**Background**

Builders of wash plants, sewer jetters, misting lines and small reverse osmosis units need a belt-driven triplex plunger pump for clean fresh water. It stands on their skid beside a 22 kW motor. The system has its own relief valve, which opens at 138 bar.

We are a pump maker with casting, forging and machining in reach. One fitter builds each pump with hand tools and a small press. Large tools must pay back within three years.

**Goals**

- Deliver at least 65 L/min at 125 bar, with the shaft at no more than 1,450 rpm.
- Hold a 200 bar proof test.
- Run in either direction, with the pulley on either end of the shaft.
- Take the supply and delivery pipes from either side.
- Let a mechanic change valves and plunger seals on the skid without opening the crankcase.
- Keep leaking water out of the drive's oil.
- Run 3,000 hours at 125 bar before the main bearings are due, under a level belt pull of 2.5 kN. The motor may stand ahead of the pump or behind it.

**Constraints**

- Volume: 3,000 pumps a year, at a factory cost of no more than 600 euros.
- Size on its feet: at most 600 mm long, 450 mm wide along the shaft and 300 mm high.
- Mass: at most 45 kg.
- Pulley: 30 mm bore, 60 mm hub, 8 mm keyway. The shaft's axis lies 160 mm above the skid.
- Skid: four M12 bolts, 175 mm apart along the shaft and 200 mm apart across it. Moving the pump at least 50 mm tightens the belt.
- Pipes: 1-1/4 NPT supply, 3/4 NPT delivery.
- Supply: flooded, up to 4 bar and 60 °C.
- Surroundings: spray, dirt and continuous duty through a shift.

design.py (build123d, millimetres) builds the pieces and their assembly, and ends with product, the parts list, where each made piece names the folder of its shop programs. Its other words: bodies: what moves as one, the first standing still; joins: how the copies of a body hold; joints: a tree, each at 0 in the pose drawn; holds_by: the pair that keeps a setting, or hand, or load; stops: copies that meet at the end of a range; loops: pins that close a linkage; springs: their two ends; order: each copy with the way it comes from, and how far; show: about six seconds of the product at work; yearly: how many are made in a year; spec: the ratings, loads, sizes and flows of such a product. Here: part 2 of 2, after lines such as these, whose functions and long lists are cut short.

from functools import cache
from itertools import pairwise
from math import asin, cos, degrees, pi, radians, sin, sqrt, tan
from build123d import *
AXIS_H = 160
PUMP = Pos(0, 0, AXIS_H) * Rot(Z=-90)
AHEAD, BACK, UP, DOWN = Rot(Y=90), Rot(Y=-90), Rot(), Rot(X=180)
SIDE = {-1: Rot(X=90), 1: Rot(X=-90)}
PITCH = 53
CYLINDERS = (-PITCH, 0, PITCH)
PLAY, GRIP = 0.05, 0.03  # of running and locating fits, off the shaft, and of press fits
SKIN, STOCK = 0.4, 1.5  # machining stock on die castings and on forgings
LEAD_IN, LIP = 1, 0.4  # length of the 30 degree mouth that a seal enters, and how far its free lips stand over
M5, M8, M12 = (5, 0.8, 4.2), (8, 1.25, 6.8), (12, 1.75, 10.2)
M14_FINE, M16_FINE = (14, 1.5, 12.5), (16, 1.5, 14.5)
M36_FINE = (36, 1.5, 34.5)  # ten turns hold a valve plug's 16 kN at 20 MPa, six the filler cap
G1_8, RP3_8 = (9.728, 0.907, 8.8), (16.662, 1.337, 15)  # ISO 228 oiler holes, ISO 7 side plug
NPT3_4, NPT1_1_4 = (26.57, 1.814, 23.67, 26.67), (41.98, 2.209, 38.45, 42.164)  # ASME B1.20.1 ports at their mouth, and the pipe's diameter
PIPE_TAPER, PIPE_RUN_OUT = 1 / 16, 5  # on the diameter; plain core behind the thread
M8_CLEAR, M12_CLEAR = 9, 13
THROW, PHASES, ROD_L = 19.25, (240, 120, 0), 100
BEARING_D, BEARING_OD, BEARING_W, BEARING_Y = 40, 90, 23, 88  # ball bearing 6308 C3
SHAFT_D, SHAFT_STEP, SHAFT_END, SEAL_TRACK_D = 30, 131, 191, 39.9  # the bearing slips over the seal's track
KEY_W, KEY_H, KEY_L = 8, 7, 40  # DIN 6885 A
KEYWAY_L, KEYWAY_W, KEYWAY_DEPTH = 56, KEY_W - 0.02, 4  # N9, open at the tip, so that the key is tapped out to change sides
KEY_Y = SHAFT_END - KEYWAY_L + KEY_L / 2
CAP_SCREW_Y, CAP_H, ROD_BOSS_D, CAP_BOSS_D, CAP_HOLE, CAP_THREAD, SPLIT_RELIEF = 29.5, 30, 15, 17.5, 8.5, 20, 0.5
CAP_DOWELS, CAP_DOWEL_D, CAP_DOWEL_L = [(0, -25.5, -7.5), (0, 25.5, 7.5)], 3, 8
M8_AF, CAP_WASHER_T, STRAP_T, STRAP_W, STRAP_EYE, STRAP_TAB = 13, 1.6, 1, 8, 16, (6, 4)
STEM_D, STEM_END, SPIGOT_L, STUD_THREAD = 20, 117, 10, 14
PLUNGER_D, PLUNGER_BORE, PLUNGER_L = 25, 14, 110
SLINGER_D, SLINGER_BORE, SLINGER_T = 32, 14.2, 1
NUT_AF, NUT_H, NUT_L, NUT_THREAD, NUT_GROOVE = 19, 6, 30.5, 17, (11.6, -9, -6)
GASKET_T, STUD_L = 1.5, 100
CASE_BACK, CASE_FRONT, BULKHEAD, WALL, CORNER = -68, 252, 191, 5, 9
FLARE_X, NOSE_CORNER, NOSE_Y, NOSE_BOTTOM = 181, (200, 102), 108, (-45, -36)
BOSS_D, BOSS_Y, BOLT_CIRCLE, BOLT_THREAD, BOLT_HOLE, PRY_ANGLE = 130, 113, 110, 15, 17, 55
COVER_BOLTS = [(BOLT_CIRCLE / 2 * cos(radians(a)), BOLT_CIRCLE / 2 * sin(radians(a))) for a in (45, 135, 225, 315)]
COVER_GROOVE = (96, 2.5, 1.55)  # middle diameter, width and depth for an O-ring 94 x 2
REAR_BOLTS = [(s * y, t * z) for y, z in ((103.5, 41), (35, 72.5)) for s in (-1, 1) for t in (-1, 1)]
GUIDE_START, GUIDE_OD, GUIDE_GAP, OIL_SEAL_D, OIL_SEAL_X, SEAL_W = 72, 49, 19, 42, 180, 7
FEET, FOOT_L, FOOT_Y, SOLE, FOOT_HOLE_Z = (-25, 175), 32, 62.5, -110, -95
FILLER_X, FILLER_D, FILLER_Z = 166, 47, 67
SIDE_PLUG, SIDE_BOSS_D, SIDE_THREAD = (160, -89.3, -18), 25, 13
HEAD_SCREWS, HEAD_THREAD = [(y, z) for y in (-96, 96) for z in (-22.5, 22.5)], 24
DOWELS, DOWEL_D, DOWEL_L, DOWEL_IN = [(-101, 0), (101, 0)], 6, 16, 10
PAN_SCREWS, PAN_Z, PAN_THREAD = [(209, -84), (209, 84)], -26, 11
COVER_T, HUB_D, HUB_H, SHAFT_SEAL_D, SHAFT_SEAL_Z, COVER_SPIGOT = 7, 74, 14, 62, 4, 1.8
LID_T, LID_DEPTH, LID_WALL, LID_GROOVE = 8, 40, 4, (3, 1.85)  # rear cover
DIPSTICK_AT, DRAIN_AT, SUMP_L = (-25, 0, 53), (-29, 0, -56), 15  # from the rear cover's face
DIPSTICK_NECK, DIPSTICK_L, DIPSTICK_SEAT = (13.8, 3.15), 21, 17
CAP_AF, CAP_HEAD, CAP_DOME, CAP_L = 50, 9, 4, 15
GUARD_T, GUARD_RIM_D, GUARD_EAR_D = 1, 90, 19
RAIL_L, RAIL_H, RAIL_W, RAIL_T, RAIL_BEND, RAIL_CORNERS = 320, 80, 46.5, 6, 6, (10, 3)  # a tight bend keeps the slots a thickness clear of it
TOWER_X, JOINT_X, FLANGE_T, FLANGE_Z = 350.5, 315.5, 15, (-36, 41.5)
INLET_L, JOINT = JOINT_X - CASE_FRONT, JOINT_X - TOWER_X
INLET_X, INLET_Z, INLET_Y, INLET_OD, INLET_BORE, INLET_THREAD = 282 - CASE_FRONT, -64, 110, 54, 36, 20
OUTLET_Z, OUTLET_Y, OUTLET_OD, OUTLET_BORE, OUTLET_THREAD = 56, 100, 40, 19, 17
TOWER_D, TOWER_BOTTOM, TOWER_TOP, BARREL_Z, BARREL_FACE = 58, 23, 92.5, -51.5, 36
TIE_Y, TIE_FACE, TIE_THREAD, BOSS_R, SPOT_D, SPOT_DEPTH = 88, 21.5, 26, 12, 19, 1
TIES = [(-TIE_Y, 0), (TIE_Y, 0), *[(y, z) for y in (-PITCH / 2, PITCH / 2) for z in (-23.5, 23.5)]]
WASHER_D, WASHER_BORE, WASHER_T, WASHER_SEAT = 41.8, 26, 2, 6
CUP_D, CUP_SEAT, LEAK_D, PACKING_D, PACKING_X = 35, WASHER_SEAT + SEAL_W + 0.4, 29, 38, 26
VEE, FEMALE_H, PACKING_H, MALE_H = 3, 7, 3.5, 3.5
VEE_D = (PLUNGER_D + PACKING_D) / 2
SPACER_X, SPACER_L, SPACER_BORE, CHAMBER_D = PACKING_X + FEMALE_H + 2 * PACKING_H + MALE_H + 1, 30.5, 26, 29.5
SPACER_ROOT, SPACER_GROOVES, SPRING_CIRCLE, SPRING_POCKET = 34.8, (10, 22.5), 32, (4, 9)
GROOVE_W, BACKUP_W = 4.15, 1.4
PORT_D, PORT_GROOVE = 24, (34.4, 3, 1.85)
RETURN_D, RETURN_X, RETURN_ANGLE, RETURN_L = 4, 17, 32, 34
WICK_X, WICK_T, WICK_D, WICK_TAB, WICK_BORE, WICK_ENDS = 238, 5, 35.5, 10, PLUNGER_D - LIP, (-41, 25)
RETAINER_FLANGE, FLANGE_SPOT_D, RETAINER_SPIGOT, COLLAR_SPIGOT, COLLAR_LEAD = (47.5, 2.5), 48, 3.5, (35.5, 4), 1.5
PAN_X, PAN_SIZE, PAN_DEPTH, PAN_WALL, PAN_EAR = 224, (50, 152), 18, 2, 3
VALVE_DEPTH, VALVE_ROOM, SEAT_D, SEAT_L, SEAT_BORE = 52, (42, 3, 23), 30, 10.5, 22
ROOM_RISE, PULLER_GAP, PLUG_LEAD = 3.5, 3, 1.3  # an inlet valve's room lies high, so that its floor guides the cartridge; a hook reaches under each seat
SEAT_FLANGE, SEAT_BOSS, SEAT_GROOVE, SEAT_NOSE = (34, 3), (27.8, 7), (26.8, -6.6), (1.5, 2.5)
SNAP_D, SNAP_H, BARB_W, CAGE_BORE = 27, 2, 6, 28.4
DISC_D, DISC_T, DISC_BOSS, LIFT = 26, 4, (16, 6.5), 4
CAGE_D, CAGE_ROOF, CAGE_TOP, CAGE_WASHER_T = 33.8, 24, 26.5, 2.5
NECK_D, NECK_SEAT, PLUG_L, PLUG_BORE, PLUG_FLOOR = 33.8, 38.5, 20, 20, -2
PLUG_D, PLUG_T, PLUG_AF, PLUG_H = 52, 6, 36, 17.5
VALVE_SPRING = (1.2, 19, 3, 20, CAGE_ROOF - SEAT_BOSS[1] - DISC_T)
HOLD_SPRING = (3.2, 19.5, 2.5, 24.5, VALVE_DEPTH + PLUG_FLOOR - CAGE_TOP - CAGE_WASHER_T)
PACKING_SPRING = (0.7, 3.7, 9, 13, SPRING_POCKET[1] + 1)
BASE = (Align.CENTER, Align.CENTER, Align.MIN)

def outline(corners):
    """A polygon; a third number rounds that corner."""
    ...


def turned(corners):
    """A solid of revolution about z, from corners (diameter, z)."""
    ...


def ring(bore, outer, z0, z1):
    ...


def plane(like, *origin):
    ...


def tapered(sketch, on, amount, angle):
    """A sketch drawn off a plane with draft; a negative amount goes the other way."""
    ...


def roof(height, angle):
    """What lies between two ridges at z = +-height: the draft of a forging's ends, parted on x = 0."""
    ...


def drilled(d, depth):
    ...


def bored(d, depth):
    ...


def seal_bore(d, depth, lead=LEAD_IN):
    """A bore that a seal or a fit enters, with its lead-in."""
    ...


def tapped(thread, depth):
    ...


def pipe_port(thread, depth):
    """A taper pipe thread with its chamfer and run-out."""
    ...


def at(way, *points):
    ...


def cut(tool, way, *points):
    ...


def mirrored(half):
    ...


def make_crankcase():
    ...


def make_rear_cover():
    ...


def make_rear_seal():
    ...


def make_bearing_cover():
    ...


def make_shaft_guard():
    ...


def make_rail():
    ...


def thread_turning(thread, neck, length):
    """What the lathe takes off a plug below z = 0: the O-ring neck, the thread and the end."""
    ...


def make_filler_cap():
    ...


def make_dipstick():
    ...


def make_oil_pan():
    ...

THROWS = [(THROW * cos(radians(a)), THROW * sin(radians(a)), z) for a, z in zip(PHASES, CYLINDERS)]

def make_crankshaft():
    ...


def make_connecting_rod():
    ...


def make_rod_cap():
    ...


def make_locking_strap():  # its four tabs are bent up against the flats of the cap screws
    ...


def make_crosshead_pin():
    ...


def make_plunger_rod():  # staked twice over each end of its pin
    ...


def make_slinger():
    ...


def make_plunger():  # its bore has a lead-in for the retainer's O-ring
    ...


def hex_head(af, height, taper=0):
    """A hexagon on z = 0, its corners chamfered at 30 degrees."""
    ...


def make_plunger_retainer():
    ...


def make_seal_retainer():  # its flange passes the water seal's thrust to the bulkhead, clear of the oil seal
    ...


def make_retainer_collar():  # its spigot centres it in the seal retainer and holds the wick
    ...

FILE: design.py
def wick_outline():
    with BuildSketch() as sketch:
        Circle(WICK_D / 2)
        with Locations((-sum(WICK_ENDS) / 2, 0)):
            RectangleRounded(WICK_ENDS[1] - WICK_ENDS[0], WICK_TAB, 2)
    return sketch.sketch


def make_wick():
    with BuildPart() as wick:
        with BuildSketch():
            add(wick_outline())
            Circle(WICK_BORE / 2, mode=Mode.SUBTRACT)
        extrude(amount=WICK_T)
    return wick.part

def make_seal_washer():
    return ring(WASHER_BORE, WASHER_D, 0, WASHER_T)


def vee(z, bore, outer):
    """A V-shaped face from the bore outward, its rims at z."""
    return [(bore, z), (VEE_D - 2 * VEE, z), (VEE_D, z - VEE), (VEE_D + 2 * VEE, z), (outer, z)]


def make_female_adapter():
    bore, outer = PLUNGER_D + 0.1, PACKING_D - PLAY
    return turned([*vee(FEMALE_H, bore, outer), (outer, 0.5), (outer - 1, 0), (bore, 0)])


def make_v_packing():  # drawn as fitted: its free lips stand 0.4 over on each side, 12% of its width
    return turned([*vee(PACKING_H, PLUNGER_D, PACKING_D), *reversed(vee(0, PLUNGER_D, PACKING_D))])


def make_male_adapter():
    bore, outer = VEE_D - 2 * VEE, VEE_D + 2 * VEE
    return turned([(bore, 0), (VEE_D - 0.8, 0.4 - VEE), (VEE_D + 0.8, 0.4 - VEE), (outer, 0), (outer, MALE_H), (bore, MALE_H)])


def make_spacer():
    outer = PACKING_D - PLAY
    with BuildPart() as spacer:
        add(turned([(SPACER_BORE, 0), (outer - 0.6, 0), (outer, 0.3), (outer, SPACER_L - 0.5), (outer - 1, SPACER_L), (SPACER_BORE, SPACER_L)]))
        for z in SPACER_GROOVES:
            add(ring(SPACER_ROOT, PACKING_D, z, z + GROOVE_W), mode=Mode.SUBTRACT)
        cut(bored(*SPRING_POCKET), DOWN, *[p.position for p in PolarLocations(SPRING_CIRCLE / 2, 6)])
    return spacer.part


def blended(sketch, r):
    """The sketch with its hollow corners rounded."""
    with BuildSketch() as out:
        add(sketch)
        offset(amount=r)
        offset(amount=-r)
    return out.sketch


def row(d):
    with BuildSketch() as circles:
        with GridLocations(PITCH, 0, 3, 1):
            Circle(d / 2)
    return circles.sketch


def joint_face(grow):
    """The outline where the two manifolds meet, grown by the draft."""
    with BuildSketch() as face:
        add(row(54 + 2 * grow))
        add(Pos(0, BARREL_Z) * row(50 + 2 * grow))
        SlotCenterToCenter(2 * TIE_Y, 2 * (BOSS_R + grow))
        with Locations(*TIES[2:]):
            Circle(BOSS_R + grow)
        with Locations((0, -26)):
            Rectangle(2 * PITCH + 36, 70)
    return blended(face.sketch, 4)


def port_boss(d, start, face):
    """A round boss along z, with stock and draft on its end."""
    return turned([(0, start), (d, start), (d, face - 1, 3), (d - 8, face + 3), (0, face + 3)]) & roof(face + 2.5, 3)


INLET_PARTING = FLANGE_T / 2


@cache
def forged_inlet_manifold():
    low, high = FLANGE_Z
    with BuildPart() as body:
        add(tapered(joint_face(1.3), Plane.YZ.offset(FLANGE_T - 1), INLET_L + STOCK - FLANGE_T + 1, 1.5))
        with at(SIDE[-1], (INLET_X, 0, INLET_Z)), Locations(UP, DOWN):  # gallery
            add(port_boss(INLET_OD, 0, INLET_Y))
        fillet(edges(Select.NEW), 4)
        with BuildPart():  # flange
            for reach in (-INLET_PARTING - STOCK, FLANGE_T - INLET_PARTING):
                add(tapered(outline([(-NOSE_Y, low, 4), (NOSE_Y, low, 4), (NOSE_Y, high, 10), (-NOSE_Y, high, 10)]), Plane.YZ.offset(INLET_PARTING), reach, 3))
            fillet(faces().sort_by(Axis.X)[-1].edges(), 2)
        fillet(edges(Select.NEW).filter_by_position(Axis.X, FLANGE_T - 0.01, FLANGE_T + 0.01), 2)
        with BuildPart():  # saddle between flange and gallery
            with BuildSketch(Plane.XZ):
                Polygon((6, INLET_Z), (INLET_X + 3, INLET_Z), (INLET_X + 3, INLET_Z + INLET_OD / 2 - 0.3), (6, low + 3), align=None)
            extrude(amount=NOSE_Y, both=True)
            with BuildSketch():
                add(outline(mirrored([(0, NOSE_Y - 5), (INLET_X + 4, NOSE_Y - 3)])))
            extrude(amount=INLET_Z - 1, mode=Mode.INTERSECT)
    return body.part


RETURN_WAY = Rot(Y=-RETURN_ANGLE)


def make_inlet_manifold():
    groove_d, groove_w, groove_depth = PORT_GROOVE
    with BuildPart() as body:
        add(forged_inlet_manifold())
        with Locations((INLET_L / 2, 0, 0)):
            Box(INLET_L, 2 * INLET_Y, 300, mode=Mode.INTERSECT)
        cut(seal_bore(OIL_SEAL_D, WASHER_SEAT, COLLAR_LEAD) + Pos(0, 0, -WASHER_SEAT) * seal_bore(CUP_D, CUP_SEAT - WASHER_SEAT) + bored(LEAK_D, PACKING_X), BACK, *[(0, y, 0) for y in CYLINDERS])
        cut(seal_bore(PACKING_D, INLET_L - PACKING_X), AHEAD, *[(INLET_L, y, 0) for y in CYLINDERS])
        cut(bored(PORT_D, INLET_L - INLET_X) + ring(groove_d - groove_w, groove_d + groove_w, -groove_depth, 0), AHEAD, *[(INLET_L, y, BARREL_Z) for y in CYLINDERS])
        cut(tapped(M12, TIE_THREAD), AHEAD, *[(INLET_L, y, z) for y, z in TIES])
        cut(ring(0, SPOT_D, -SPOT_DEPTH, INLET_L) + bored(M12_CLEAR, FLANGE_T), AHEAD, *[(FLANGE_T, y, z) for y, z in HEAD_SCREWS])
        cut(drilled(DOWEL_D + GRIP, DOWEL_L - DOWEL_IN + 2), BACK, *[(0, y, z) for y, z in DOWELS])
        cut(Pos(0, 0, 6) * drilled(RETURN_D, RETURN_L + 6), RETURN_WAY, *[(RETURN_X, y, -LEAK_D / 2) for y in CYLINDERS])
        for side, way in SIDE.items():
            cut(pipe_port(NPT1_1_4, INLET_THREAD) + bored(INLET_BORE, INLET_Y), way, (INLET_X, side * INLET_Y, INLET_Z))
    return body.part


@cache
def forged_discharge_manifold():
    with BuildSketch() as ears:  # bosses of the tie screws
        SlotCenterToCenter(2 * TIE_Y, 2 * (BOSS_R + 1))
        Rectangle(2 * TIE_Y - 42, 40, mode=Mode.SUBTRACT)
        with Locations(*TIES[2:]):
            Circle(SPOT_D / 2 + 0.4)
        with Locations(*[(y, z - BOSS_R) for y, z in TIES if z < 0]):
            Rectangle(16, 20)
    with BuildSketch() as columns:  # round the pumping chambers
        with GridLocations(0, PITCH, 1, 3):
            add(outline(mirrored([(-21, 24.5, 12), (0, 25.5), (21, 24.5, 12)])))
        Rectangle(32, 2 * PITCH)
    with BuildPart() as body:
        with BuildSketch(Plane.XY.offset(BARREL_Z)):
            add(blended(columns.sketch, 2.5))
        extrude(amount=TOWER_BOTTOM + 10 - BARREL_Z)
        with BuildPart():  # barrels of the inlet valves
            for reach in (BARREL_FACE + STOCK, JOINT + 10):
                add(tapered(blended(row(TOWER_D + 1), 4), plane(Plane.YZ, 0, 0, BARREL_Z), reach, 1.5))
        fillet(edges(Select.NEW), 3)
        with BuildPart():  # towers of the discharge valves
            with BuildSketch(Plane.XY.offset(TOWER_BOTTOM)):
                add(blended(row(TOWER_D), 5).rotate(Axis.Z, 90))
            extrude(amount=TOWER_TOP + 4 - TOWER_BOTTOM)
            chamfer(faces().sort_by(Axis.Z)[0].edges(), 8)
            fillet(edges().group_by(Axis.Z)[2], 6)
            add(roof(TOWER_TOP + 2.5, 3), mode=Mode.INTERSECT)
        fillet(edges(Select.NEW), 2.5)
        for way in SIDE.values():
            with at(way, (0, 0, OUTLET_Z)):
                add(port_boss(OUTLET_OD, PITCH, OUTLET_Y))
            fillet(edges(Select.NEW), 3)
        add(tapered(joint_face(1), Plane.YZ, JOINT - STOCK, 1.5))
        add(tapered(ears.sketch, Plane.YZ, TIE_FACE + SPOT_DEPTH, 2))
        for reach in (-1, 1):  # the trimmed seam of the dies round the barrels
            add(tapered(blended(row(TOWER_D + 2.2), 3), plane(Plane.YZ, 0, 0, BARREL_Z), reach, 7))
    return body.part


def valve_pocket(rise=0):
    room, z0, z1 = VALVE_ROOM
    return (seal_bore(NECK_SEAT, GROOVE_W, PLUG_LEAD) + bored(M36_FINE[0], PLUG_L + 3) + bored(M36_FINE[2], VALVE_DEPTH)
            + Pos(-rise, 0, -VALVE_DEPTH) * ring(0, room, z0, z1) + Pos(0, 0, -VALVE_DEPTH) * seal_bore(SEAT_D, SEAT_L + PULLER_GAP))


def make_discharge_manifold():
    with BuildPart() as body:
        add(forged_discharge_manifold())
        with Locations((JOINT, 0, TOWER_TOP)):
            Box(BARREL_FACE - JOINT, 300, 300, align=(Align.MIN, Align.CENTER, Align.MAX), mode=Mode.INTERSECT)
        cut(valve_pocket() + bored(SEAT_BORE, TOWER_TOP - BARREL_Z - 10), UP, *[(0, y, TOWER_TOP) for y in CYLINDERS])
        cut(valve_pocket(ROOM_RISE) + bored(PORT_D, BARREL_FACE - JOINT), AHEAD, *[(BARREL_FACE, y, BARREL_Z) for y in CYLINDERS])
        cut(seal_bore(PACKING_D, SPACER_X + SPACER_L - INLET_L) + bored(CHAMBER_D, 7 - JOINT), BACK, *[(JOINT, y, 0) for y in CYLINDERS])
        cut(ring(0, SPOT_D, 0, BARREL_FACE) + bored(M12_CLEAR, TIE_FACE - JOINT), AHEAD, *[(TIE_FACE, y, z) for y, z in TIES])
        for side, way in SIDE.items():
            cut(ring(0, OUTLET_OD + 2, 0, 4) + pipe_port(NPT3_4, OUTLET_THREAD) + bored(OUTLET_BORE, OUTLET_Y), way, (0, side * OUTLET_Y, OUTLET_Z))
    return body.part

def forged_valve_plug():
    with BuildPart() as plug:
        with Locations((0, 0, PLUG_T)):
            add(hex_head(PLUG_AF + 0.3, PLUG_H - PLUG_T, 1.5))
        add(turned([(0, PLUG_T), (PLUG_D + 2, PLUG_T, 1), (PLUG_D + 3, PLUG_T / 2), (PLUG_D + 2, -1, 1), (M36_FINE[0] + 4, -1, 2), (M36_FINE[0] + 2, -PLUG_L - 1, 1.5), (0, -PLUG_L - 1)]))
        add(turned([(0, PLUG_H + 1), (24, PLUG_H + 1), (20, PLUG_T + 1, 4), (0, PLUG_T + 1)]), mode=Mode.SUBTRACT)
    return plug.part


def make_valve_plug():
    with BuildPart() as plug:
        add(forged_valve_plug())
        add(turned([(60, PLUG_T), (PLUG_D, PLUG_T), (PLUG_D, 0.4), (PLUG_D - 0.8, 0), *thread_turning(M36_FINE, (NECK_D, GROOVE_W), PLUG_L), (0, -PLUG_L), (0, -25), (60, -25)]), mode=Mode.SUBTRACT)
        cut(bored(PLUG_BORE, PLUG_L + PLUG_FLOOR), DOWN, (0, 0, -PLUG_L))
    return plug.part


def make_valve_seat():
    spigot, (flange, flange_h), (boss, boss_h), (root, z) = SEAT_D - PLAY, SEAT_FLANGE, SEAT_BOSS, SEAT_GROOVE
    with BuildPart() as seat:
        add(turned([(SEAT_BORE, -SEAT_L), (spigot - 2 * SEAT_NOSE[0], -SEAT_L), (spigot, SEAT_NOSE[1] - SEAT_L), (spigot, 0), (flange, 0), (flange, flange_h), (SNAP_D, flange_h), (SNAP_D, flange_h + SNAP_H), (boss, flange_h + SNAP_H), (boss, boss_h - 1), (boss - 1, boss_h), (SEAT_BORE, boss_h)]))
        add(ring(root, SEAT_D, z, z + GROOVE_W), mode=Mode.SUBTRACT)
    return seat.part


def disc_profile():
    boss, height = DISC_BOSS
    return [(boss - 1, height), (boss, height - 0.5), (boss, DISC_T), (DISC_D - 0.8, DISC_T), (DISC_D, DISC_T - 0.4), (DISC_D, 0)]


def make_valve_disc():
    return turned([(0, DISC_BOSS[1]), *disc_profile(), (0, 0)])


CAGE_SHUT = [(0, SEAT_FLANGE[1]), (CAGE_BORE + 0.1, SEAT_FLANGE[1]), (CAGE_BORE, SEAT_BOSS[1] + 0.3), (DISC_D + 0.6, SEAT_BOSS[1] + 0.3), (DISC_D + 0.3, CAGE_ROOF - 3), (22, CAGE_ROOF)]


def make_valve_cage():  # the washer of the hold-down spring bears straight on its four legs
    foot, stop = SEAT_FLANGE[1], SEAT_BOSS[1] + DISC_BOSS[1] + LIFT
    with BuildPart() as cage:
        add(turned([*CAGE_SHUT[1:], (14.4, CAGE_ROOF), (14, stop), (10, stop), (9.6, CAGE_ROOF), (5.4, CAGE_ROOF), (5, CAGE_TOP + 5), (9.8, CAGE_TOP + 5), (10.2, CAGE_TOP), (CAGE_D - 0.8, CAGE_TOP, 1.5), (CAGE_D, foot)]))
        with BuildSketch(Plane.XY.offset(SEAT_BOSS[1] + 0.3)):  # four windows
            Circle(20)
            Rectangle(42, 6.5, mode=Mode.SUBTRACT)
            Rectangle(6.5, 42, mode=Mode.SUBTRACT)
            Circle(11.2, mode=Mode.SUBTRACT)
        extrude(amount=CAGE_TOP, taper=-0.7, mode=Mode.SUBTRACT)
        with BuildPart():  # two barbs, between the legs, where the rim springs oval
            add(turned([(CAGE_BORE + 1, foot), (CAGE_BORE + 0.1, foot), (SNAP_D + 0.2, foot + 1.2), (SNAP_D + 0.2, foot + SNAP_H - 0.4), (CAGE_BORE + 1, foot + SNAP_H + 0.7)]))
            Box(40, BARB_W, 20, rotation=(0, 0, 45), mode=Mode.INTERSECT)
    return cage.part


def make_spring(wire, outer, coils, free, fitted):
    return ring(outer - 2 * wire, outer, 0, fitted)


def shank(d, length):
    return turned([(0, 0), (d, 0), (d, 0.6 - length), (d - 1.2, -length), (0, -length)])


def hex_socket(af, depth):
    with BuildPart() as socket:
        with BuildSketch():
            RegularPolygon(af / 2, 6, major_radius=False)
        extrude(amount=-depth)
    return socket.part


def make_socket_screw(d, length, head, af):
    with BuildPart() as screw:
        add(turned([(0, 0), (head, 0), (head, 0.9 * d), (head - 0.18 * d, d), (0, d)]))
        add(shank(d, length))
        cut(hex_socket(af, 0.55 * d), UP, (0, 0, d))
    return screw.part


def make_hex_bolt(d, length, af, height, flange=None):
    with BuildPart() as bolt:
        add(hex_head(af, height))
        add(shank(d, length))
        if flange:
            add(turned([(0, 0), (flange, 0), (flange, 1.2), (af - 1, 2.5), (0, 2.5)]))
    return bolt.part


def make_nut():
    with BuildPart() as nut:
        add(hex_head(18, 10.8))
        Hole(M12[0] / 2)
    return nut.part


def make_socket_plug(thread, length, af, depth, taper=0):  # drawn as tightened, with the shape of its port
    d, tip = thread[0], thread[0] - (length - 1) * taper
    with BuildPart() as plug:
        add(turned([(0, 0), (d, 0), (tip, 1 - length), (tip - 2, -length), (0, -length)]))
        add(hex_socket(af, depth), mode=Mode.SUBTRACT)
    return plug.part


def make_drain_plug():
    with BuildPart() as plug:
        add(hex_head(13, 9))
        Cylinder(9.5, 3, align=BASE)
        add(shank(M14_FINE[0], 12))
    return plug.part


def make_key():
    with BuildPart() as key:
        with BuildSketch():
            SlotOverall(KEY_L, KEY_W)
        extrude(amount=KEY_H)
        chamfer(edges().group_by(Axis.Z)[0] + edges().group_by(Axis.Z)[-1], 0.3)
    return key.part


def make_bearing_inner():
    return turned([(BEARING_D, 0, 1.5), (56, 0), (56, BEARING_W), (BEARING_D, BEARING_W, 1.5)])


def make_bearing_outer():  # balls and cage are drawn as one with this ring
    return turned([(56.6, 2), (76, 2), (76, 0), (BEARING_OD, 0, 1.5), (BEARING_OD, BEARING_W, 1.5), (76, BEARING_W), (76, BEARING_W - 2), (56.6, BEARING_W - 2)])


def make_lip_seal(d, outer):  # as sold, its lip and coat over size; open toward the oil at +z
    return turned([(d + 3, 0), (outer - 1.4, 0), (outer + LIP, 0.7), (outer + LIP, 6.3), (outer - 1.4, SEAL_W), (outer - 6, SEAL_W), (outer - 6, 2), (d + 4.2, 2), (d + 4.2, 3.9), (d + 5.6, 4.6), (d + 4.2, 6.6), (d + 3.2, 6.6), (d - 2 * LIP, 5), (d + 2.9, 2)])


def make_cup_seal():
    middle = (PLUNGER_D + CUP_D) / 2
    return turned([(PLUNGER_D + 0.7, 0), (CUP_D - 0.7, 0), (CUP_D + 2 * LIP, 5.7), (CUP_D - 1.2, SEAL_W), (middle + 2, SEAL_W), (middle, 3.8), (middle - 2, SEAL_W), (PLUNGER_D + 1.2, SEAL_W), (PLUNGER_D - 2 * LIP, 5.7)])


def make_o_ring(bore, cord):
    with BuildPart() as o_ring:
        Torus((bore + cord) / 2, cord / 2)
    return o_ring.part


def put(way, *points, spin=0):
    return [PUMP * Pos(*p) * way * Rot(Z=spin) for p in points]


def along(places, *heights):
    return [p * Pos(0, 0, z) for p in places for z in heights]


CRANK = PUMP * SIDE[1]
RODS = [CRANK * Pos(x, y, z) * Rot(Z=-degrees(asin(y / ROD_L))) for x, y, z in THROWS]
CROSSHEADS = put(AHEAD, *[(x + sqrt(ROD_L**2 - y**2), z, 0) for x, y, z in THROWS])
CAP_SEATS = [rod * Pos(-CAP_H, 0) * BACK * Rot(Z=90) for rod in RODS]
CAP_SCREWS = [seat * Pos(x, 0) for seat in CAP_SEATS for x in (-CAP_SCREW_Y, CAP_SCREW_Y)]
PLUNGER_END = STEM_END + SLINGER_T + PLUNGER_L
ENDS = [PUMP * way for way in SIDE.values()]
BORES = put(AHEAD, *[(0, y, 0) for y in CYLINDERS])
GLANDS = along(BORES, CASE_FRONT)
SPACERS = along(GLANDS, SPACER_X)
VALVES = put(AHEAD, *[(TOWER_X + BARREL_FACE - VALVE_DEPTH, y, BARREL_Z) for y in CYLINDERS], spin=45) + put(UP, *[(TOWER_X, y, TOWER_TOP - VALVE_DEPTH) for y in CYLINDERS], spin=45)
PLUG_TURNS = (-45, -45, -45, -30, -5, -35)
LID = PUMP * Pos(CASE_BACK, 0, 0)
FILLER, DIPSTICK, DRAIN = PUMP * Pos(FILLER_X, 0, FILLER_Z), LID * Pos(DIPSTICK_AT), LID * Pos(DRAIN_AT) * BACK
COVER_SCREWS = [PUMP * Pos(x, side * (BOSS_Y + COVER_T + GUARD_T * (side < 0 and x * z < 0)), z) * way for side, way in SIDE.items() for x, z in COVER_BOLTS]
RAIL_BOLTS = put(SIDE[-1], *[(x, -FOOT_Y - RAIL_T, FOOT_HOLE_Z) for x in FEET])
RAIL_NUTS = put(SIDE[1], *[(x, FOOT_Y + RAIL_T, FOOT_HOLE_Z) for x in FEET])


def copies(piece, places):
    return [p * piece for p in places]


if __name__ == "__main__":
    flange_bolt, plug_ring = make_hex_bolt(8, 20, 13, 8.1, 18), make_o_ring(33, 3)
    assembly = Compound(children=[
        PUMP * make_crankcase(),  # Crankcase-1
        LID * make_rear_cover(),  # Rear cover-1
        LID * Pos(-LID_GROOVE[1] / 2, 0, 0) * make_rear_seal(),  # Rear cover O-ring-1
        *copies(flange_bolt, put(BACK, *[(CASE_BACK - LID_T, y, z) for y, z in REAR_BOLTS])),  # Rear cover bolt
        DIPSTICK * make_dipstick(),  # Dipstick-1
        DIPSTICK * Pos(0, 0, -DIPSTICK_NECK[1] / 2) * make_o_ring(13.5, 2),  # Dipstick O-ring-1
        DRAIN * ring(14.2, 18, 0, GASKET_T),  # Drain ring-1
        DRAIN * Pos(0, 0, GASKET_T) * make_drain_plug(),  # Drain plug-1
        PUMP * Pos(SIDE_PLUG) * SIDE[-1] * make_socket_plug(RP3_8, 10, 8, 5),  # Side plug-1
        FILLER * Rot(Z=10) * make_filler_cap(),  # Filler cap-1
        FILLER * Pos(0, 0, -GROOVE_W / 2) * plug_ring,  # Filler O-ring-1
        *copies(make_bearing_cover(), along(ENDS, BOSS_Y)),  # Bearing cover
        *copies(make_o_ring(94, 2), along(ENDS, BOSS_Y - COVER_GROOVE[2] / 2)),  # Cover O-ring
        *copies(make_lip_seal(BEARING_D, SHAFT_SEAL_D), [p * DOWN for p in along(ENDS, BOSS_Y + SHAFT_SEAL_Z + SEAL_W)]),  # Shaft seal
        *copies(flange_bolt, COVER_SCREWS),  # Cover bolt
        ENDS[0] * Pos(0, 0, BOSS_Y + COVER_T) * Rot(Z=-45) * make_shaft_guard(),  # Shaft guard-1
        *copies(make_bearing_outer(), along(ENDS, BEARING_Y)),  # Bearing outer ring
        *copies(make_bearing_inner(), along(ENDS, BEARING_Y)),  # Bearing inner ring
        CRANK * make_crankshaft(),  # Crankshaft-1
        CRANK * Pos(SHAFT_D / 2 - KEYWAY_DEPTH, 0, KEY_Y) * AHEAD * make_key(),  # Shaft key-1
        *copies(make_connecting_rod(), RODS),  # Connecting rod
        *copies(ring(0, CAP_DOWEL_D, 0, CAP_DOWEL_L), along([rod * Pos(p) * AHEAD for rod in RODS for p in CAP_DOWELS], -CAP_DOWEL_L / 2)),  # Cap dowel
        *copies(make_rod_cap(), RODS),  # Rod cap
        *copies(ring(8.4, 16, 0, CAP_WASHER_T), CAP_SCREWS),  # Cap washer
        *copies(make_locking_strap(), along(CAP_SEATS, CAP_WASHER_T)),  # Locking strap
        *copies(make_hex_bolt(8, 50, M8_AF, 5.3), along(CAP_SCREWS, CAP_WASHER_T + STRAP_T)),  # Cap screw
        *copies(make_crosshead_pin(), [p * SIDE[1] for p in CROSSHEADS]),  # Crosshead pin
        *copies(make_plunger_rod(), CROSSHEADS),  # Plunger rod
        *copies(make_slinger(), along(CROSSHEADS, STEM_END)),  # Slinger
        *copies(make_plunger(), along(CROSSHEADS, STEM_END + SLINGER_T)),  # Plunger
        *copies(shank(8, STUD_L), along(CROSSHEADS, STEM_END + SPIGOT_L - STUD_THREAD + STUD_L)),  # Plunger stud
        *copies(ring(14.2, 20, 0, GASKET_T), along(CROSSHEADS, PLUNGER_END)),  # Retainer gasket
        *copies(make_plunger_retainer(), along(CROSSHEADS, PLUNGER_END + GASKET_T)),  # Plunger retainer
        *copies(make_o_ring(11.5, 1.5), along(CROSSHEADS, PLUNGER_END + GASKET_T + NUT_GROOVE[2] - 1)),  # Retainer O-ring
        *copies(ring(NUT_GROOVE[0], PLUNGER_BORE, 0, 1), along(CROSSHEADS, PLUNGER_END + GASKET_T + NUT_GROOVE[1])),  # Retainer backup ring
        *copies(make_lip_seal(STEM_D, OIL_SEAL_D), [p * DOWN for p in along(BORES, OIL_SEAL_X + SEAL_W)]),  # Rod oil seal
        *copies(make_seal_retainer(), along(BORES, BULKHEAD)),  # Seal retainer
        *copies(make_wick(), along(BORES, WICK_X)),  # Wick
        *copies(make_retainer_collar(), along(BORES, WICK_X + WICK_T)),  # Retainer collar
        PUMP * Pos(PAN_X, 0, PAN_Z) * DOWN * make_oil_pan(),  # Oil pan-1
        *copies(make_hex_bolt(5, 12, 8, 5.4, 11.8), put(DOWN, *[(x, y, PAN_Z - PAN_EAR) for x, y in PAN_SCREWS])),  # Pan bolt
        *copies(ring(0, DOWEL_D, 0, DOWEL_L), put(AHEAD, *[(CASE_FRONT - DOWEL_IN, y, z) for y, z in DOWELS])),  # Dowel
        PUMP * Pos(CASE_FRONT, 0, 0) * make_inlet_manifold(),  # Inlet manifold-1
        *copies(make_socket_screw(12, 35, 18, 10), put(AHEAD, *[(CASE_FRONT + FLANGE_T - SPOT_DEPTH, y, z) for y, z in HEAD_SCREWS])),  # Head screw
        PUMP * Pos(CASE_FRONT + INLET_X, INLET_Y, INLET_Z) * SIDE[1] * make_socket_plug(NPT1_1_4, 17, 19, 10, PIPE_TAPER),  # Inlet plug-1
        *copies(make_seal_washer(), along(GLANDS, WASHER_SEAT - WASHER_T)),  # Seal washer
        *copies(make_cup_seal(), along(GLANDS, WASHER_SEAT)),  # Low-pressure seal
        *copies(make_female_adapter(), along(GLANDS, PACKING_X)),  # Female adapter
        *copies(make_v_packing(), along(GLANDS, PACKING_X + FEMALE_H, PACKING_X + FEMALE_H + PACKING_H)),  # V-packing
        *copies(make_male_adapter(), along(GLANDS, PACKING_X + FEMALE_H + 2 * PACKING_H)),  # Male adapter
        *copies(make_spring(*PACKING_SPRING), [s * p for s in along(SPACERS, -1) for p in PolarLocations(SPRING_CIRCLE / 2, 6)]),  # Packing spring
        *copies(make_spacer(), SPACERS),  # Spacer
        *copies(make_o_ring(34.5, 2), along(SPACERS, SPACER_GROOVES[0] + 1.4, SPACER_GROOVES[1] + GROOVE_W - 1.4)),  # Spacer O-ring
        *copies(ring(SPACER_ROOT, PACKING_D, 0, BACKUP_W), along(SPACERS, SPACER_GROOVES[0] + GROOVE_W - BACKUP_W, SPACER_GROOVES[1])),  # Spacer backup ring
        *copies(make_o_ring(32, 2.4), put(AHEAD, *[(JOINT_X - PORT_GROOVE[2] / 2, y, BARREL_Z) for y in CYLINDERS])),  # Port O-ring
        PUMP * Pos(TOWER_X, 0, 0) * make_discharge_manifold(),  # Discharge manifold-1
        *copies(make_socket_screw(12, 80, 18, 10), put(AHEAD, *[(TOWER_X + TIE_FACE, y, z) for y, z in TIES])),  # Tie screw
        PUMP * Pos(TOWER_X, OUTLET_Y, OUTLET_Z) * SIDE[1] * make_socket_plug(NPT3_4, 14, 14, 8, PIPE_TAPER),  # Outlet plug-1
        *copies(make_valve_seat(), VALVES),  # Valve seat
        *copies(make_o_ring(26.5, 2), along(VALVES, SEAT_GROOVE[1] + GROOVE_W - 1.4)),  # Seat O-ring
        *copies(ring(SEAT_GROOVE[0], SEAT_D, 0, BACKUP_W), along(VALVES, SEAT_GROOVE[1])),  # Seat backup ring
        *copies(make_valve_disc(), along(VALVES, SEAT_BOSS[1])),  # Valve disc
        *copies(make_spring(*VALVE_SPRING), along(VALVES, SEAT_BOSS[1] + DISC_T)),  # Valve spring
        *copies(make_valve_cage(), VALVES),  # Valve cage
        *copies(ring(10.5, 30, 0, CAGE_WASHER_T), along(VALVES, CAGE_TOP)),  # Cage washer
        *copies(make_spring(*HOLD_SPRING), along(VALVES, CAGE_TOP + CAGE_WASHER_T)),  # Hold-down spring
        *copies(make_valve_plug(), [p * Rot(Z=turn) for p, turn in zip(along(VALVES, VALVE_DEPTH), PLUG_TURNS)]),  # Valve plug
        *copies(plug_ring, along(VALVES, VALVE_DEPTH - (GROOVE_W + PLUG_LEAD - 0.5) / 2)),  # Plug O-ring
        *copies(make_rail(), [PUMP * Pos(sum(FEET) / 2, side * FOOT_Y, -AXIS_H) * Rot(Z=90 - 90 * side) for side in SIDE]),  # Rail
        *copies(make_hex_bolt(12, 160, 18, 7.5), RAIL_BOLTS),  # Rail bolt
        *copies(ring(13, 30, 0, 6), RAIL_NUTS),  # Rail washer
        *copies(ring(12.2, 21.1, 0, 2.5), along(RAIL_NUTS, 6)),  # Rail lock washer
        *copies(make_nut(), along(RAIL_NUTS, 8.5)),  # Rail nut
    ])


def world(place, z=0):
    return list((place * Pos(0, 0, z)).position)


def way_of(place, sign=1):
    return list(sign * place.z_axis.direction)


def named(name, *numbers):
    return [f"{name}-{n}" for n in numbers]

def each(name, count):
    return named(name, *range(1, count + 1))


def pair(name, k):
    return named(name, 2 * k - 1, 2 * k)


def of_cylinder(k, *names):
    return [f"{name}-{k}" for name in names]


def made(folder, material, finish, **more):
    return {"folder": folder, "material": material, "finish": finish, **more}


def bought(name, finish, **more):
    return {"bought": name, "finish": finish, **more}


def thread(size, start, end, male=True):
    return {"male": male, "d": size[0], "pitch": size[1], "from": list(start), "to": list(end)}


def screwed(size, length, plain=0):
    return [thread(size, (0, 0, -plain), (0, 0, -length))]


def pipe_thread(size, length):
    return [{**thread(size, (0, 0, 0), (0, 0, -length)), "d": size[3], "taper": "1:16"}]


def o_ring(size):
    return bought(f"ORING {size}", "black rubber", material="rubber NBR")


def step(names, way, travel, **more):
    return {"put": names, "from": list(way), "travel": travel, **more}


def group(name, *steps):
    return {"group": name, "steps": list(steps)}


def stretched(names):  # split backup rings are opened; O-rings are stretched over and let go into their grooves
    return {"put": names, "in_place": "opened"}


FRONT, REAR, NEAR, FAR, TOP, BELOW = (0, -1, 0), (0, 1, 0), (-1, 0, 0), (1, 0, 0), (0, 0, 1), (0, 0, -1)
PAINT, ALLOY, BRASS, STAINLESS = "#6c6d71 paint", "aluminium A380", "brass CW617N", "stainless steel 316"
FLANGE_BOLT = bought("hex flange bolt M8 x 20, serrated, class 8.8, zinc plated, DIN 6921", "zinc steel", material="steel, class 8.8", grams=17, threads=screwed(M8, 20, 2.5))
BEARING = bought("ball bearing 6308 C3, 40 x 90 x 23", "bright steel", material="bearing steel 100Cr6")
VALVE_NAMES = each("inlet valve", 3) + each("discharge valve", 3)


def valve_steps(numbers, way):
    return [*[group(f"valve {n}", {"put": [f"Valve seat-{n}"]}, stretched([f"Seat backup ring-{n}"]), stretched([f"Seat O-ring-{n}"]),
                    *[step([f"{name}-{n}"], way, 25) for name in ("Valve disc", "Valve spring", "Valve cage")]) for n in numbers],
            *[step([f"@valve {n}"], way, 65) for n in numbers],
            *[step(named(name, *numbers), way, 30) for name in ("Cage washer", "Hold-down spring")],
            *[group(f"plug {n}", {"put": [f"Valve plug-{n}"]}, stretched([f"Plug O-ring-{n}"])) for n in numbers],
            *[step([f"@plug {n}"], way, 25) for n in numbers]]


def stroke(angle):
    """The crank at this angle, with the valves that the flow holds open on the way there."""
    pumping = [sin(radians(phase + angle - 30)) < 0 for phase in PHASES]
    return {"crank": angle, **{name: LIFT * lifted for name, lifted in zip(VALVE_NAMES, [not p for p in pumping] + pumping)}}


product = {
    "name": "Triplex plunger pump",
    "yearly": 3000,
    "pieces": {
        "Crankcase": made("crankcase", ALLOY, PAINT, inside="aluminium", threads=[thread(M36_FINE, (FILLER_X, 0, FILLER_Z - GROOVE_W), (FILLER_X, 0, FILLER_Z - 20), False)]),
        "Rear cover": made("rear_cover", ALLOY, PAINT, threads=[thread(M16_FINE, Vector(DIPSTICK_AT) - (0, 0, DIPSTICK_NECK[1]), Vector(DIPSTICK_AT) - (0, 0, DIPSTICK_L), False)]),
        "Bearing cover": made("bearing_cover", ALLOY, PAINT),
        "Shaft guard": made("shaft_guard", "steel DC01", "chrome"),
        "Rail": made("rail", "mild steel S235", "zinc steel"),
        "Filler cap": made("filler_cap", "PA6-GF30", "#4a4a4d plastic", threads=screwed(M36_FINE, CAP_L, GROOVE_W)),
        "Dipstick": made("dipstick", "PA6-GF30", "#4a4a4d plastic", threads=screwed(M16_FINE, DIPSTICK_L, DIPSTICK_NECK[1])),
        "Oil pan": made("oil_pan", "PP", "#4a4a4d plastic"),
        "Crankshaft": made("crankshaft", "alloy steel 42CrMo4", "blackened steel"),
        "Connecting rod": made("connecting_rod", ALLOY, "aluminium"),
        "Rod cap": made("rod_cap", ALLOY, "aluminium"),
        "Locking strap": made("locking_strap", "mild steel S235", "blackened steel", set=True),
        "Crosshead pin": made("crosshead_pin", "alloy steel 42CrMo4", "bright steel"),
        "Plunger rod": made("plunger_rod", STAINLESS, "stainless steel", set=True),
        "Slinger": made("slinger", "stainless steel 304", "stainless steel"),
        "Plunger retainer": made("plunger_retainer", STAINLESS, "stainless steel"),
        "Seal retainer": made("seal_retainer", "PA6-GF30", "white plastic"),
        "Retainer collar": made("retainer_collar", "PA6-GF30", "white plastic"),
        "Wick": made("wick", "felt", "white felt"),
        "Seal washer": made("seal_washer", "brass C260", "brass"),
        "Female adapter": made("female_adapter", "brass C360", "brass"),
        "Male adapter": made("male_adapter", "brass C360", "brass"),
        "Spacer": made("spacer", "brass C360", "brass"),
        "Inlet manifold": made("inlet_manifold", BRASS, "chrome"),
        "Discharge manifold": made("discharge_manifold", BRASS, "chrome", threads=[
            *[thread(M36_FINE, (0, y, TOWER_TOP - GROOVE_W), (0, y, TOWER_TOP - PLUG_L - 3), False) for y in CYLINDERS],
            *[thread(M36_FINE, (BARREL_FACE - GROOVE_W, y, BARREL_Z), (BARREL_FACE - PLUG_L - 3, y, BARREL_Z), False) for y in CYLINDERS]]),
        "Valve plug": made("valve_plug", BRASS, "chrome", threads=screwed(M36_FINE, PLUG_L, GROOVE_W)),
        "Valve seat": made("valve_seat", STAINLESS, "stainless steel"),
        "Valve disc": made("valve_disc", STAINLESS, "stainless steel"),
        "Valve cage": made("valve_cage", "acetal (POM)", "white plastic"),
        "Valve spring": made("valve_spring", "stainless steel 304", "stainless steel"),
        "Hold-down spring": made("hold_down_spring", "stainless steel 304", "stainless steel"),
        "Packing spring": made("packing_spring", "stainless steel 304", "stainless steel"),
        "Plunger": bought("ceramic plunger 25 x 110, alumina, polished", "white ceramic", material="alumina ceramic", grams=140),
        "V-packing": bought("V-packing 25 x 38, PTFE", "white plastic", material="PTFE", grams=5),
        "Low-pressure seal": bought("lip seal 25 x 35 x 7, U-cup, NBR", "black rubber", material="rubber NBR", grams=3),
        "Shaft seal": bought("rotary shaft seal 40 x 62 x 7, type A, nbr", "black rubber", material="rubber NBR", grams=27),
        "Rod oil seal": bought("oil seal 20 x 42 x 7, nbr", "black rubber", material="rubber NBR", grams=15),
        "Bearing outer ring": {**BEARING, "grams": 450},
        "Bearing inner ring": {**BEARING, "grams": 190},
        "Rear cover O-ring": bought("NBR O-ring 215 x 2.4, laid in its groove", "black rubber", material="rubber NBR", grams=4),
        "Dipstick O-ring": o_ring("13.5x2"),
        "Filler O-ring": o_ring("33x3"),
        "Cover O-ring": o_ring("94x2"),
        "Retainer O-ring": o_ring("11.5x1.5"),
        "Spacer O-ring": o_ring("34.5x2"),
        "Port O-ring": o_ring("32x2.4"),
        "Seat O-ring": o_ring("26.5x2"),
        "Plug O-ring": o_ring("33x3"),
        "Spacer backup ring": bought("split backup ring 34.8 x 38 x 1.4, PTFE", "white plastic", material="PTFE", grams=0.6, flexible=True),  # backup rings are drawn without their slanted cut
        "Seat backup ring": bought("split backup ring 26.8 x 30 x 1.4, PTFE", "white plastic", material="PTFE", grams=0.5, flexible=True),
        "Retainer backup ring": bought("split backup ring 11.6 x 14 x 1, PTFE", "white plastic", material="PTFE", grams=0.1, flexible=True),
        "Drain ring": bought("flat sealing ring DIN 7603 14 x 18 x 1.5, copper, for M14", "copper", material="copper, annealed", grams=1.3),
        "Retainer gasket": bought("flat sealing ring DIN 7603 14 x 20 x 1.5, copper, for M14", "copper", material="copper, annealed", grams=2.1),
        "Drain plug": bought("screw plug DIN910 M14x1.5, steel, hexagon head 13", "zinc steel", material="mild steel S235", grams=27, threads=screwed(M14_FINE, 12, 2.25)),
        "Side plug": bought("taper screw plug DIN906 R3/8, steel, hexagon socket 8", "blackened steel", material="mild steel S235", grams=14, threads=screwed(RP3_8, 10)),
        "Inlet plug": bought("pipe plug 1-1/4 NPT, brass, hexagon socket 19", "brass", material=BRASS, grams=175, threads=pipe_thread(NPT1_1_4, 17)),
        "Outlet plug": bought("pipe plug 3/4 NPT, brass, hexagon socket 14", "brass", material=BRASS, grams=55, threads=pipe_thread(NPT3_4, 14)),
        "Shaft key": bought("parallel key DIN6885 A 8 x 7 x 40, steel C45", "bright steel", material="steel C45", grams=17),
        "Rear cover bolt": FLANGE_BOLT,
        "Cover bolt": FLANGE_BOLT,
        "Pan bolt": bought("hex flange bolt M5 x 12 with a locking patch, class 8.8, zinc plated, DIN 6921", "zinc steel", material="steel, class 8.8", grams=4, threads=screwed(M5, 12, 1.6)),
        "Cap washer": bought("ISO7089 M8", "blackened steel"),
        "Rail washer": bought("thick washer M12, DIN 7349, 13 x 30 x 6", "zinc steel", material="steel", grams=27),
        "Rail lock washer": bought("spring lock washer M12, DIN 127 B, 12.2 x 21.1 x 2.5", "zinc steel", material="steel", grams=4),  # drawn pressed flat
        "Cap screw": bought("ISO4017 M8x50", "blackened steel"),
        "Cap dowel": bought("ISO2338 3x8", "bright steel"),
        "Plunger stud": bought("ROD M8x100", "chrome"),
        "Dowel": bought("ISO2338 6x16", "stainless steel"),
        "Head screw": bought("ISO4762 M12x35", "chrome"),
        "Tie screw": bought("ISO4762 M12x80", "chrome"),
        "Cage washer": bought("large washer M10, ISO 7093, 10.5 x 30 x 2.5, A4", "stainless steel", material=STAINLESS, grams=12),
        "Rail bolt": bought("ISO4017 M12x160", "zinc steel"),
        "Rail nut": bought("ISO4032 M12", "zinc steel"),
    },
    "bodies": {
        "frame": ["Crankcase-1"],
        "crank": ["Crankshaft-1", "Shaft key-1", *each("Bearing inner ring", 2)],
        **{f"rod {k}": [*of_cylinder(k, "Connecting rod", "Rod cap", "Locking strap"), *pair("Cap dowel", k), *pair("Cap screw", k), *pair("Cap washer", k)] for k in (1, 2, 3)},
        **{f"plunger {k}": of_cylinder(k, "Plunger rod", "Crosshead pin", "Slinger", "Plunger", "Plunger stud", "Retainer gasket", "Plunger retainer", "Retainer O-ring", "Retainer backup ring") for k in (1, 2, 3)},
        **{f"disc {n}": [f"Valve disc-{n}"] for n in range(1, 7)},
    },
    "joins": [
        ["Shaft key-1", "Crankshaft-1", "press"],  # tight on its flanks
        *[[f"Bearing inner ring-{k}", "Crankshaft-1", "press"] for k in (1, 2)],
        *[[f"Shaft seal-{k}", f"Bearing cover-{k}", "press"] for k in (1, 2)],
        *[[f"Bearing outer ring-{k}", "Crankcase-1", "press"] for k in (1, 2)],
        *[[f"Valve cage-{n}", f"Valve seat-{n}", "snap"] for n in range(1, 7)],
        *[[f"Dowel-{k}", "Crankcase-1", "press"] for k in (1, 2)],
        *[[dowel, f"Rod cap-{k}", "press"] for k in (1, 2, 3) for dowel in pair("Cap dowel", k)],
        *[[f"Crosshead pin-{k}", f"Plunger rod-{k}", "press"] for k in (1, 2, 3)],
        *[[f"Plunger rod-{k}", f"Crosshead pin-{k}", "stake"] for k in (1, 2, 3)],
        *[[f"Plunger stud-{k}", f"{name}-{k}", "glue"] for k in (1, 2, 3) for name in ("Plunger rod", "Plunger retainer")],  # thread-locking adhesive
        *[[f"Rod oil seal-{k}", "Crankcase-1", "press"] for k in (1, 2, 3)],
    ],
    "joints": [
        {"name": "crank", "type": "hinge", "on": "frame", "moves": "crank", "at": world(CRANK), "axis": way_of(CRANK)},
        *[{"name": f"big end {k}", "type": "hinge", "on": "crank", "moves": f"rod {k}", "at": world(p), "axis": way_of(p)} for k, p in enumerate(RODS, 1)],
        *[{"name": f"stroke {k}", "type": "slide", "on": "frame", "moves": f"plunger {k}", "at": world(p), "axis": way_of(p),
           "range": [ROD_L - THROW + p.position.Y, ROD_L + THROW + p.position.Y]} for k, p in enumerate(CROSSHEADS, 1)],
        *[{"name": name, "type": "slide", "on": "frame", "moves": f"disc {n}", "at": world(p, SEAT_BOSS[1]), "axis": way_of(p), "range": [0, LIFT], "holds_by": "load"}
          for n, (name, p) in enumerate(zip(VALVE_NAMES, VALVES), 1)],
    ],
    "loops": [{"between": [f"rod {k}", f"plunger {k}"], "at": world(p), "axis": way_of(CRANK)} for k, p in enumerate(CROSSHEADS, 1)],
    "stops": [{"joint": name, "at": lift, "between": [f"Valve disc-{n}", f"{other}-{n}"]} for n, name in enumerate(VALVE_NAMES, 1) for lift, other in ((0, "Valve seat"), (LIFT, "Valve cage"))],
    # Only these springs move; each hold-down spring presses with 297 N, and each packing stack's six with 156 N
    "springs": [{"copy": f"Valve spring-{n}", "from": [f"disc {n}", world(p, SEAT_BOSS[1] + DISC_T)], "to": ["frame", world(p, CAGE_ROOF)]} for n, p in enumerate(VALVES, 1)],
    "order": [
        {"put": ["Crankcase-1"]},
        *[group(f"crosshead {k}", {"put": [f"Plunger rod-{k}"]}, step([f"Connecting rod-{k}"], REAR, 35), step([f"Crosshead pin-{k}"], FAR, 40)) for k in (1, 2, 3)],
        *[step([f"@crosshead {k}"], REAR, 320) for k in (1, 2, 3)],
        step(["Crankshaft-1"], FAR, 310, aside={f"{name}-{k}": [0, -push, 0] for k, push in ((1, 39), (2, 39), (3, 15)) for name in ("Plunger rod", "Connecting rod", "Crosshead pin")}),
        *[s for k, way, bolts in ((1, NEAR, (1, 3)), (2, FAR, (5, 6, 7, 8))) for s in (
            step(of_cylinder(k, "Bearing outer ring", "Bearing inner ring"), way, 105),
            step([f"Cover O-ring-{k}"], way, 85),
            group(f"cover {k}", {"put": [f"Bearing cover-{k}"]}, step([f"Shaft seal-{k}"], [-v for v in way], 20)),
            step([f"@cover {k}"], way, 85),
            step(named("Cover bolt", *bolts), way, 30))],
        *[group(f"cap {k}", {"put": [f"Rod cap-{k}"]}, step(pair("Cap dowel", k), way_of(p * AHEAD), 10)) for k, p in enumerate(RODS, 1)],
        *[step(names, way_of(p * BACK), 110) for k, p in enumerate(RODS, 1) for names in ([f"@cap {k}"], pair("Cap washer", k), [f"Locking strap-{k}"], pair("Cap screw", k))],
        group("rear cover", {"put": ["Rear cover-1"]}, step(["Rear cover O-ring-1"], FRONT, 10)),
        step(["@rear cover"], REAR, 30),
        step(each("Rear cover bolt", 8), REAR, 40),
        step(["Drain ring-1"], REAR, 20), step(["Drain plug-1"], REAR, 25), step(["Side plug-1"], NEAR, 30),
        group("dipstick", {"put": ["Dipstick-1"]}, stretched(["Dipstick O-ring-1"])),
        step(["@dipstick"], TOP, 110),
        *[step(each(name, 3), FRONT, 120) for name in ("Rod oil seal", "Slinger", "Seal retainer", "Plunger stud", "Plunger", "Wick", "Retainer collar")],
        *[group(f"retainer {k}", {"put": [f"Plunger retainer-{k}"]}, step([f"Retainer gasket-{k}"], REAR, 35), stretched([f"Retainer backup ring-{k}"]), stretched([f"Retainer O-ring-{k}"])) for k in (1, 2, 3)],
        *[step([f"@retainer {k}"], FRONT, 40) for k in (1, 2, 3)],
        step(each("Dowel", 2), FRONT, 20),
        group("inlet", {"put": ["Inlet manifold-1"]}, step(each("Low-pressure seal", 3), REAR, 20), step(each("Seal washer", 3), REAR, 10), step(["Inlet plug-1"], FAR, 25)),
        step(["@inlet"], FRONT, 110),
        step(each("Head screw", 4), FRONT, 90),
        *[step(names, FRONT, 85) for names in (each("Female adapter", 3), named("V-packing", 1, 3, 5), named("V-packing", 2, 4, 6), each("Male adapter", 3))],
        *[group(f"spacer {k}", {"put": [f"Spacer-{k}"]}, stretched(pair("Spacer backup ring", k)), stretched(pair("Spacer O-ring", k)),
                step(named("Packing spring", *range(6 * k - 5, 6 * k + 1)), REAR, 10)) for k in (1, 2, 3)],
        *[step([f"@spacer {k}"], FRONT, 65) for k in (1, 2, 3)],
        step(each("Port O-ring", 3), FRONT, 15),
        step(["Discharge manifold-1"], FRONT, 45),
        step(each("Tie screw", 6), FRONT, 100),
        *valve_steps((1, 2, 3), FRONT), *valve_steps((4, 5, 6), TOP),
        step(["Outlet plug-1"], FAR, 20),
        step(["Oil pan-1"], BELOW, 90), step(each("Pan bolt", 2), BELOW, 40),
        step(["Shaft guard-1"], NEAR, 80), step(named("Cover bolt", 2, 4), NEAR, 30),
        step(["Shaft key-1"], FAR, 60),
        step(["Rail-1"], NEAR, 60), step(["Rail-2"], FAR, 60), step(each("Rail bolt", 2), NEAR, 165), *[step(each(name, 2), FAR, 30) for name in ("Rail washer", "Rail lock washer", "Rail nut")],
        group("filler", {"put": ["Filler cap-1"]}, stretched(["Filler O-ring-1"])),
        step(["@filler"], TOP, 25),
    ],
    "show": [{"move": stroke(angle), "seconds": 0.33, "steady": True} for angle in range(60, 1081, 60)],
    "spec": {
        "size": [390, 512, 270],
        "grams": 37500,
        "mates": [["Inlet manifold-1", "1-1/4 NPT"], ["Discharge manifold-1", "3/4 NPT"]],
        "work": [{"drive": "crank", "by": "motor", "out": "stroke 2", "travel": 2 * THROW, "newtons": 6800, "rated": 145000}],  # a motor of 22 kW at 1,450 rpm
        "loads": [{"joint": "crank", "newton_metres": 135}, {"in": "Discharge manifold-1", "bar": 138}, {"in": "Inlet manifold-1", "bar": 138}],
        "flows": [{"of": "water", "bar": 138, "in": world(PUMP * Pos(CASE_FRONT + INLET_X, 10 - INLET_Y, INLET_Z)), "out": world(PUMP * Pos(TOWER_X, 10 - OUTLET_Y, OUTLET_Z)),
                   "open": dict.fromkeys(VALVE_NAMES, LIFT), "shut": dict.fromkeys(VALVE_NAMES, 0)}],  # at work a cylinder's two valves open in turn
    },
}
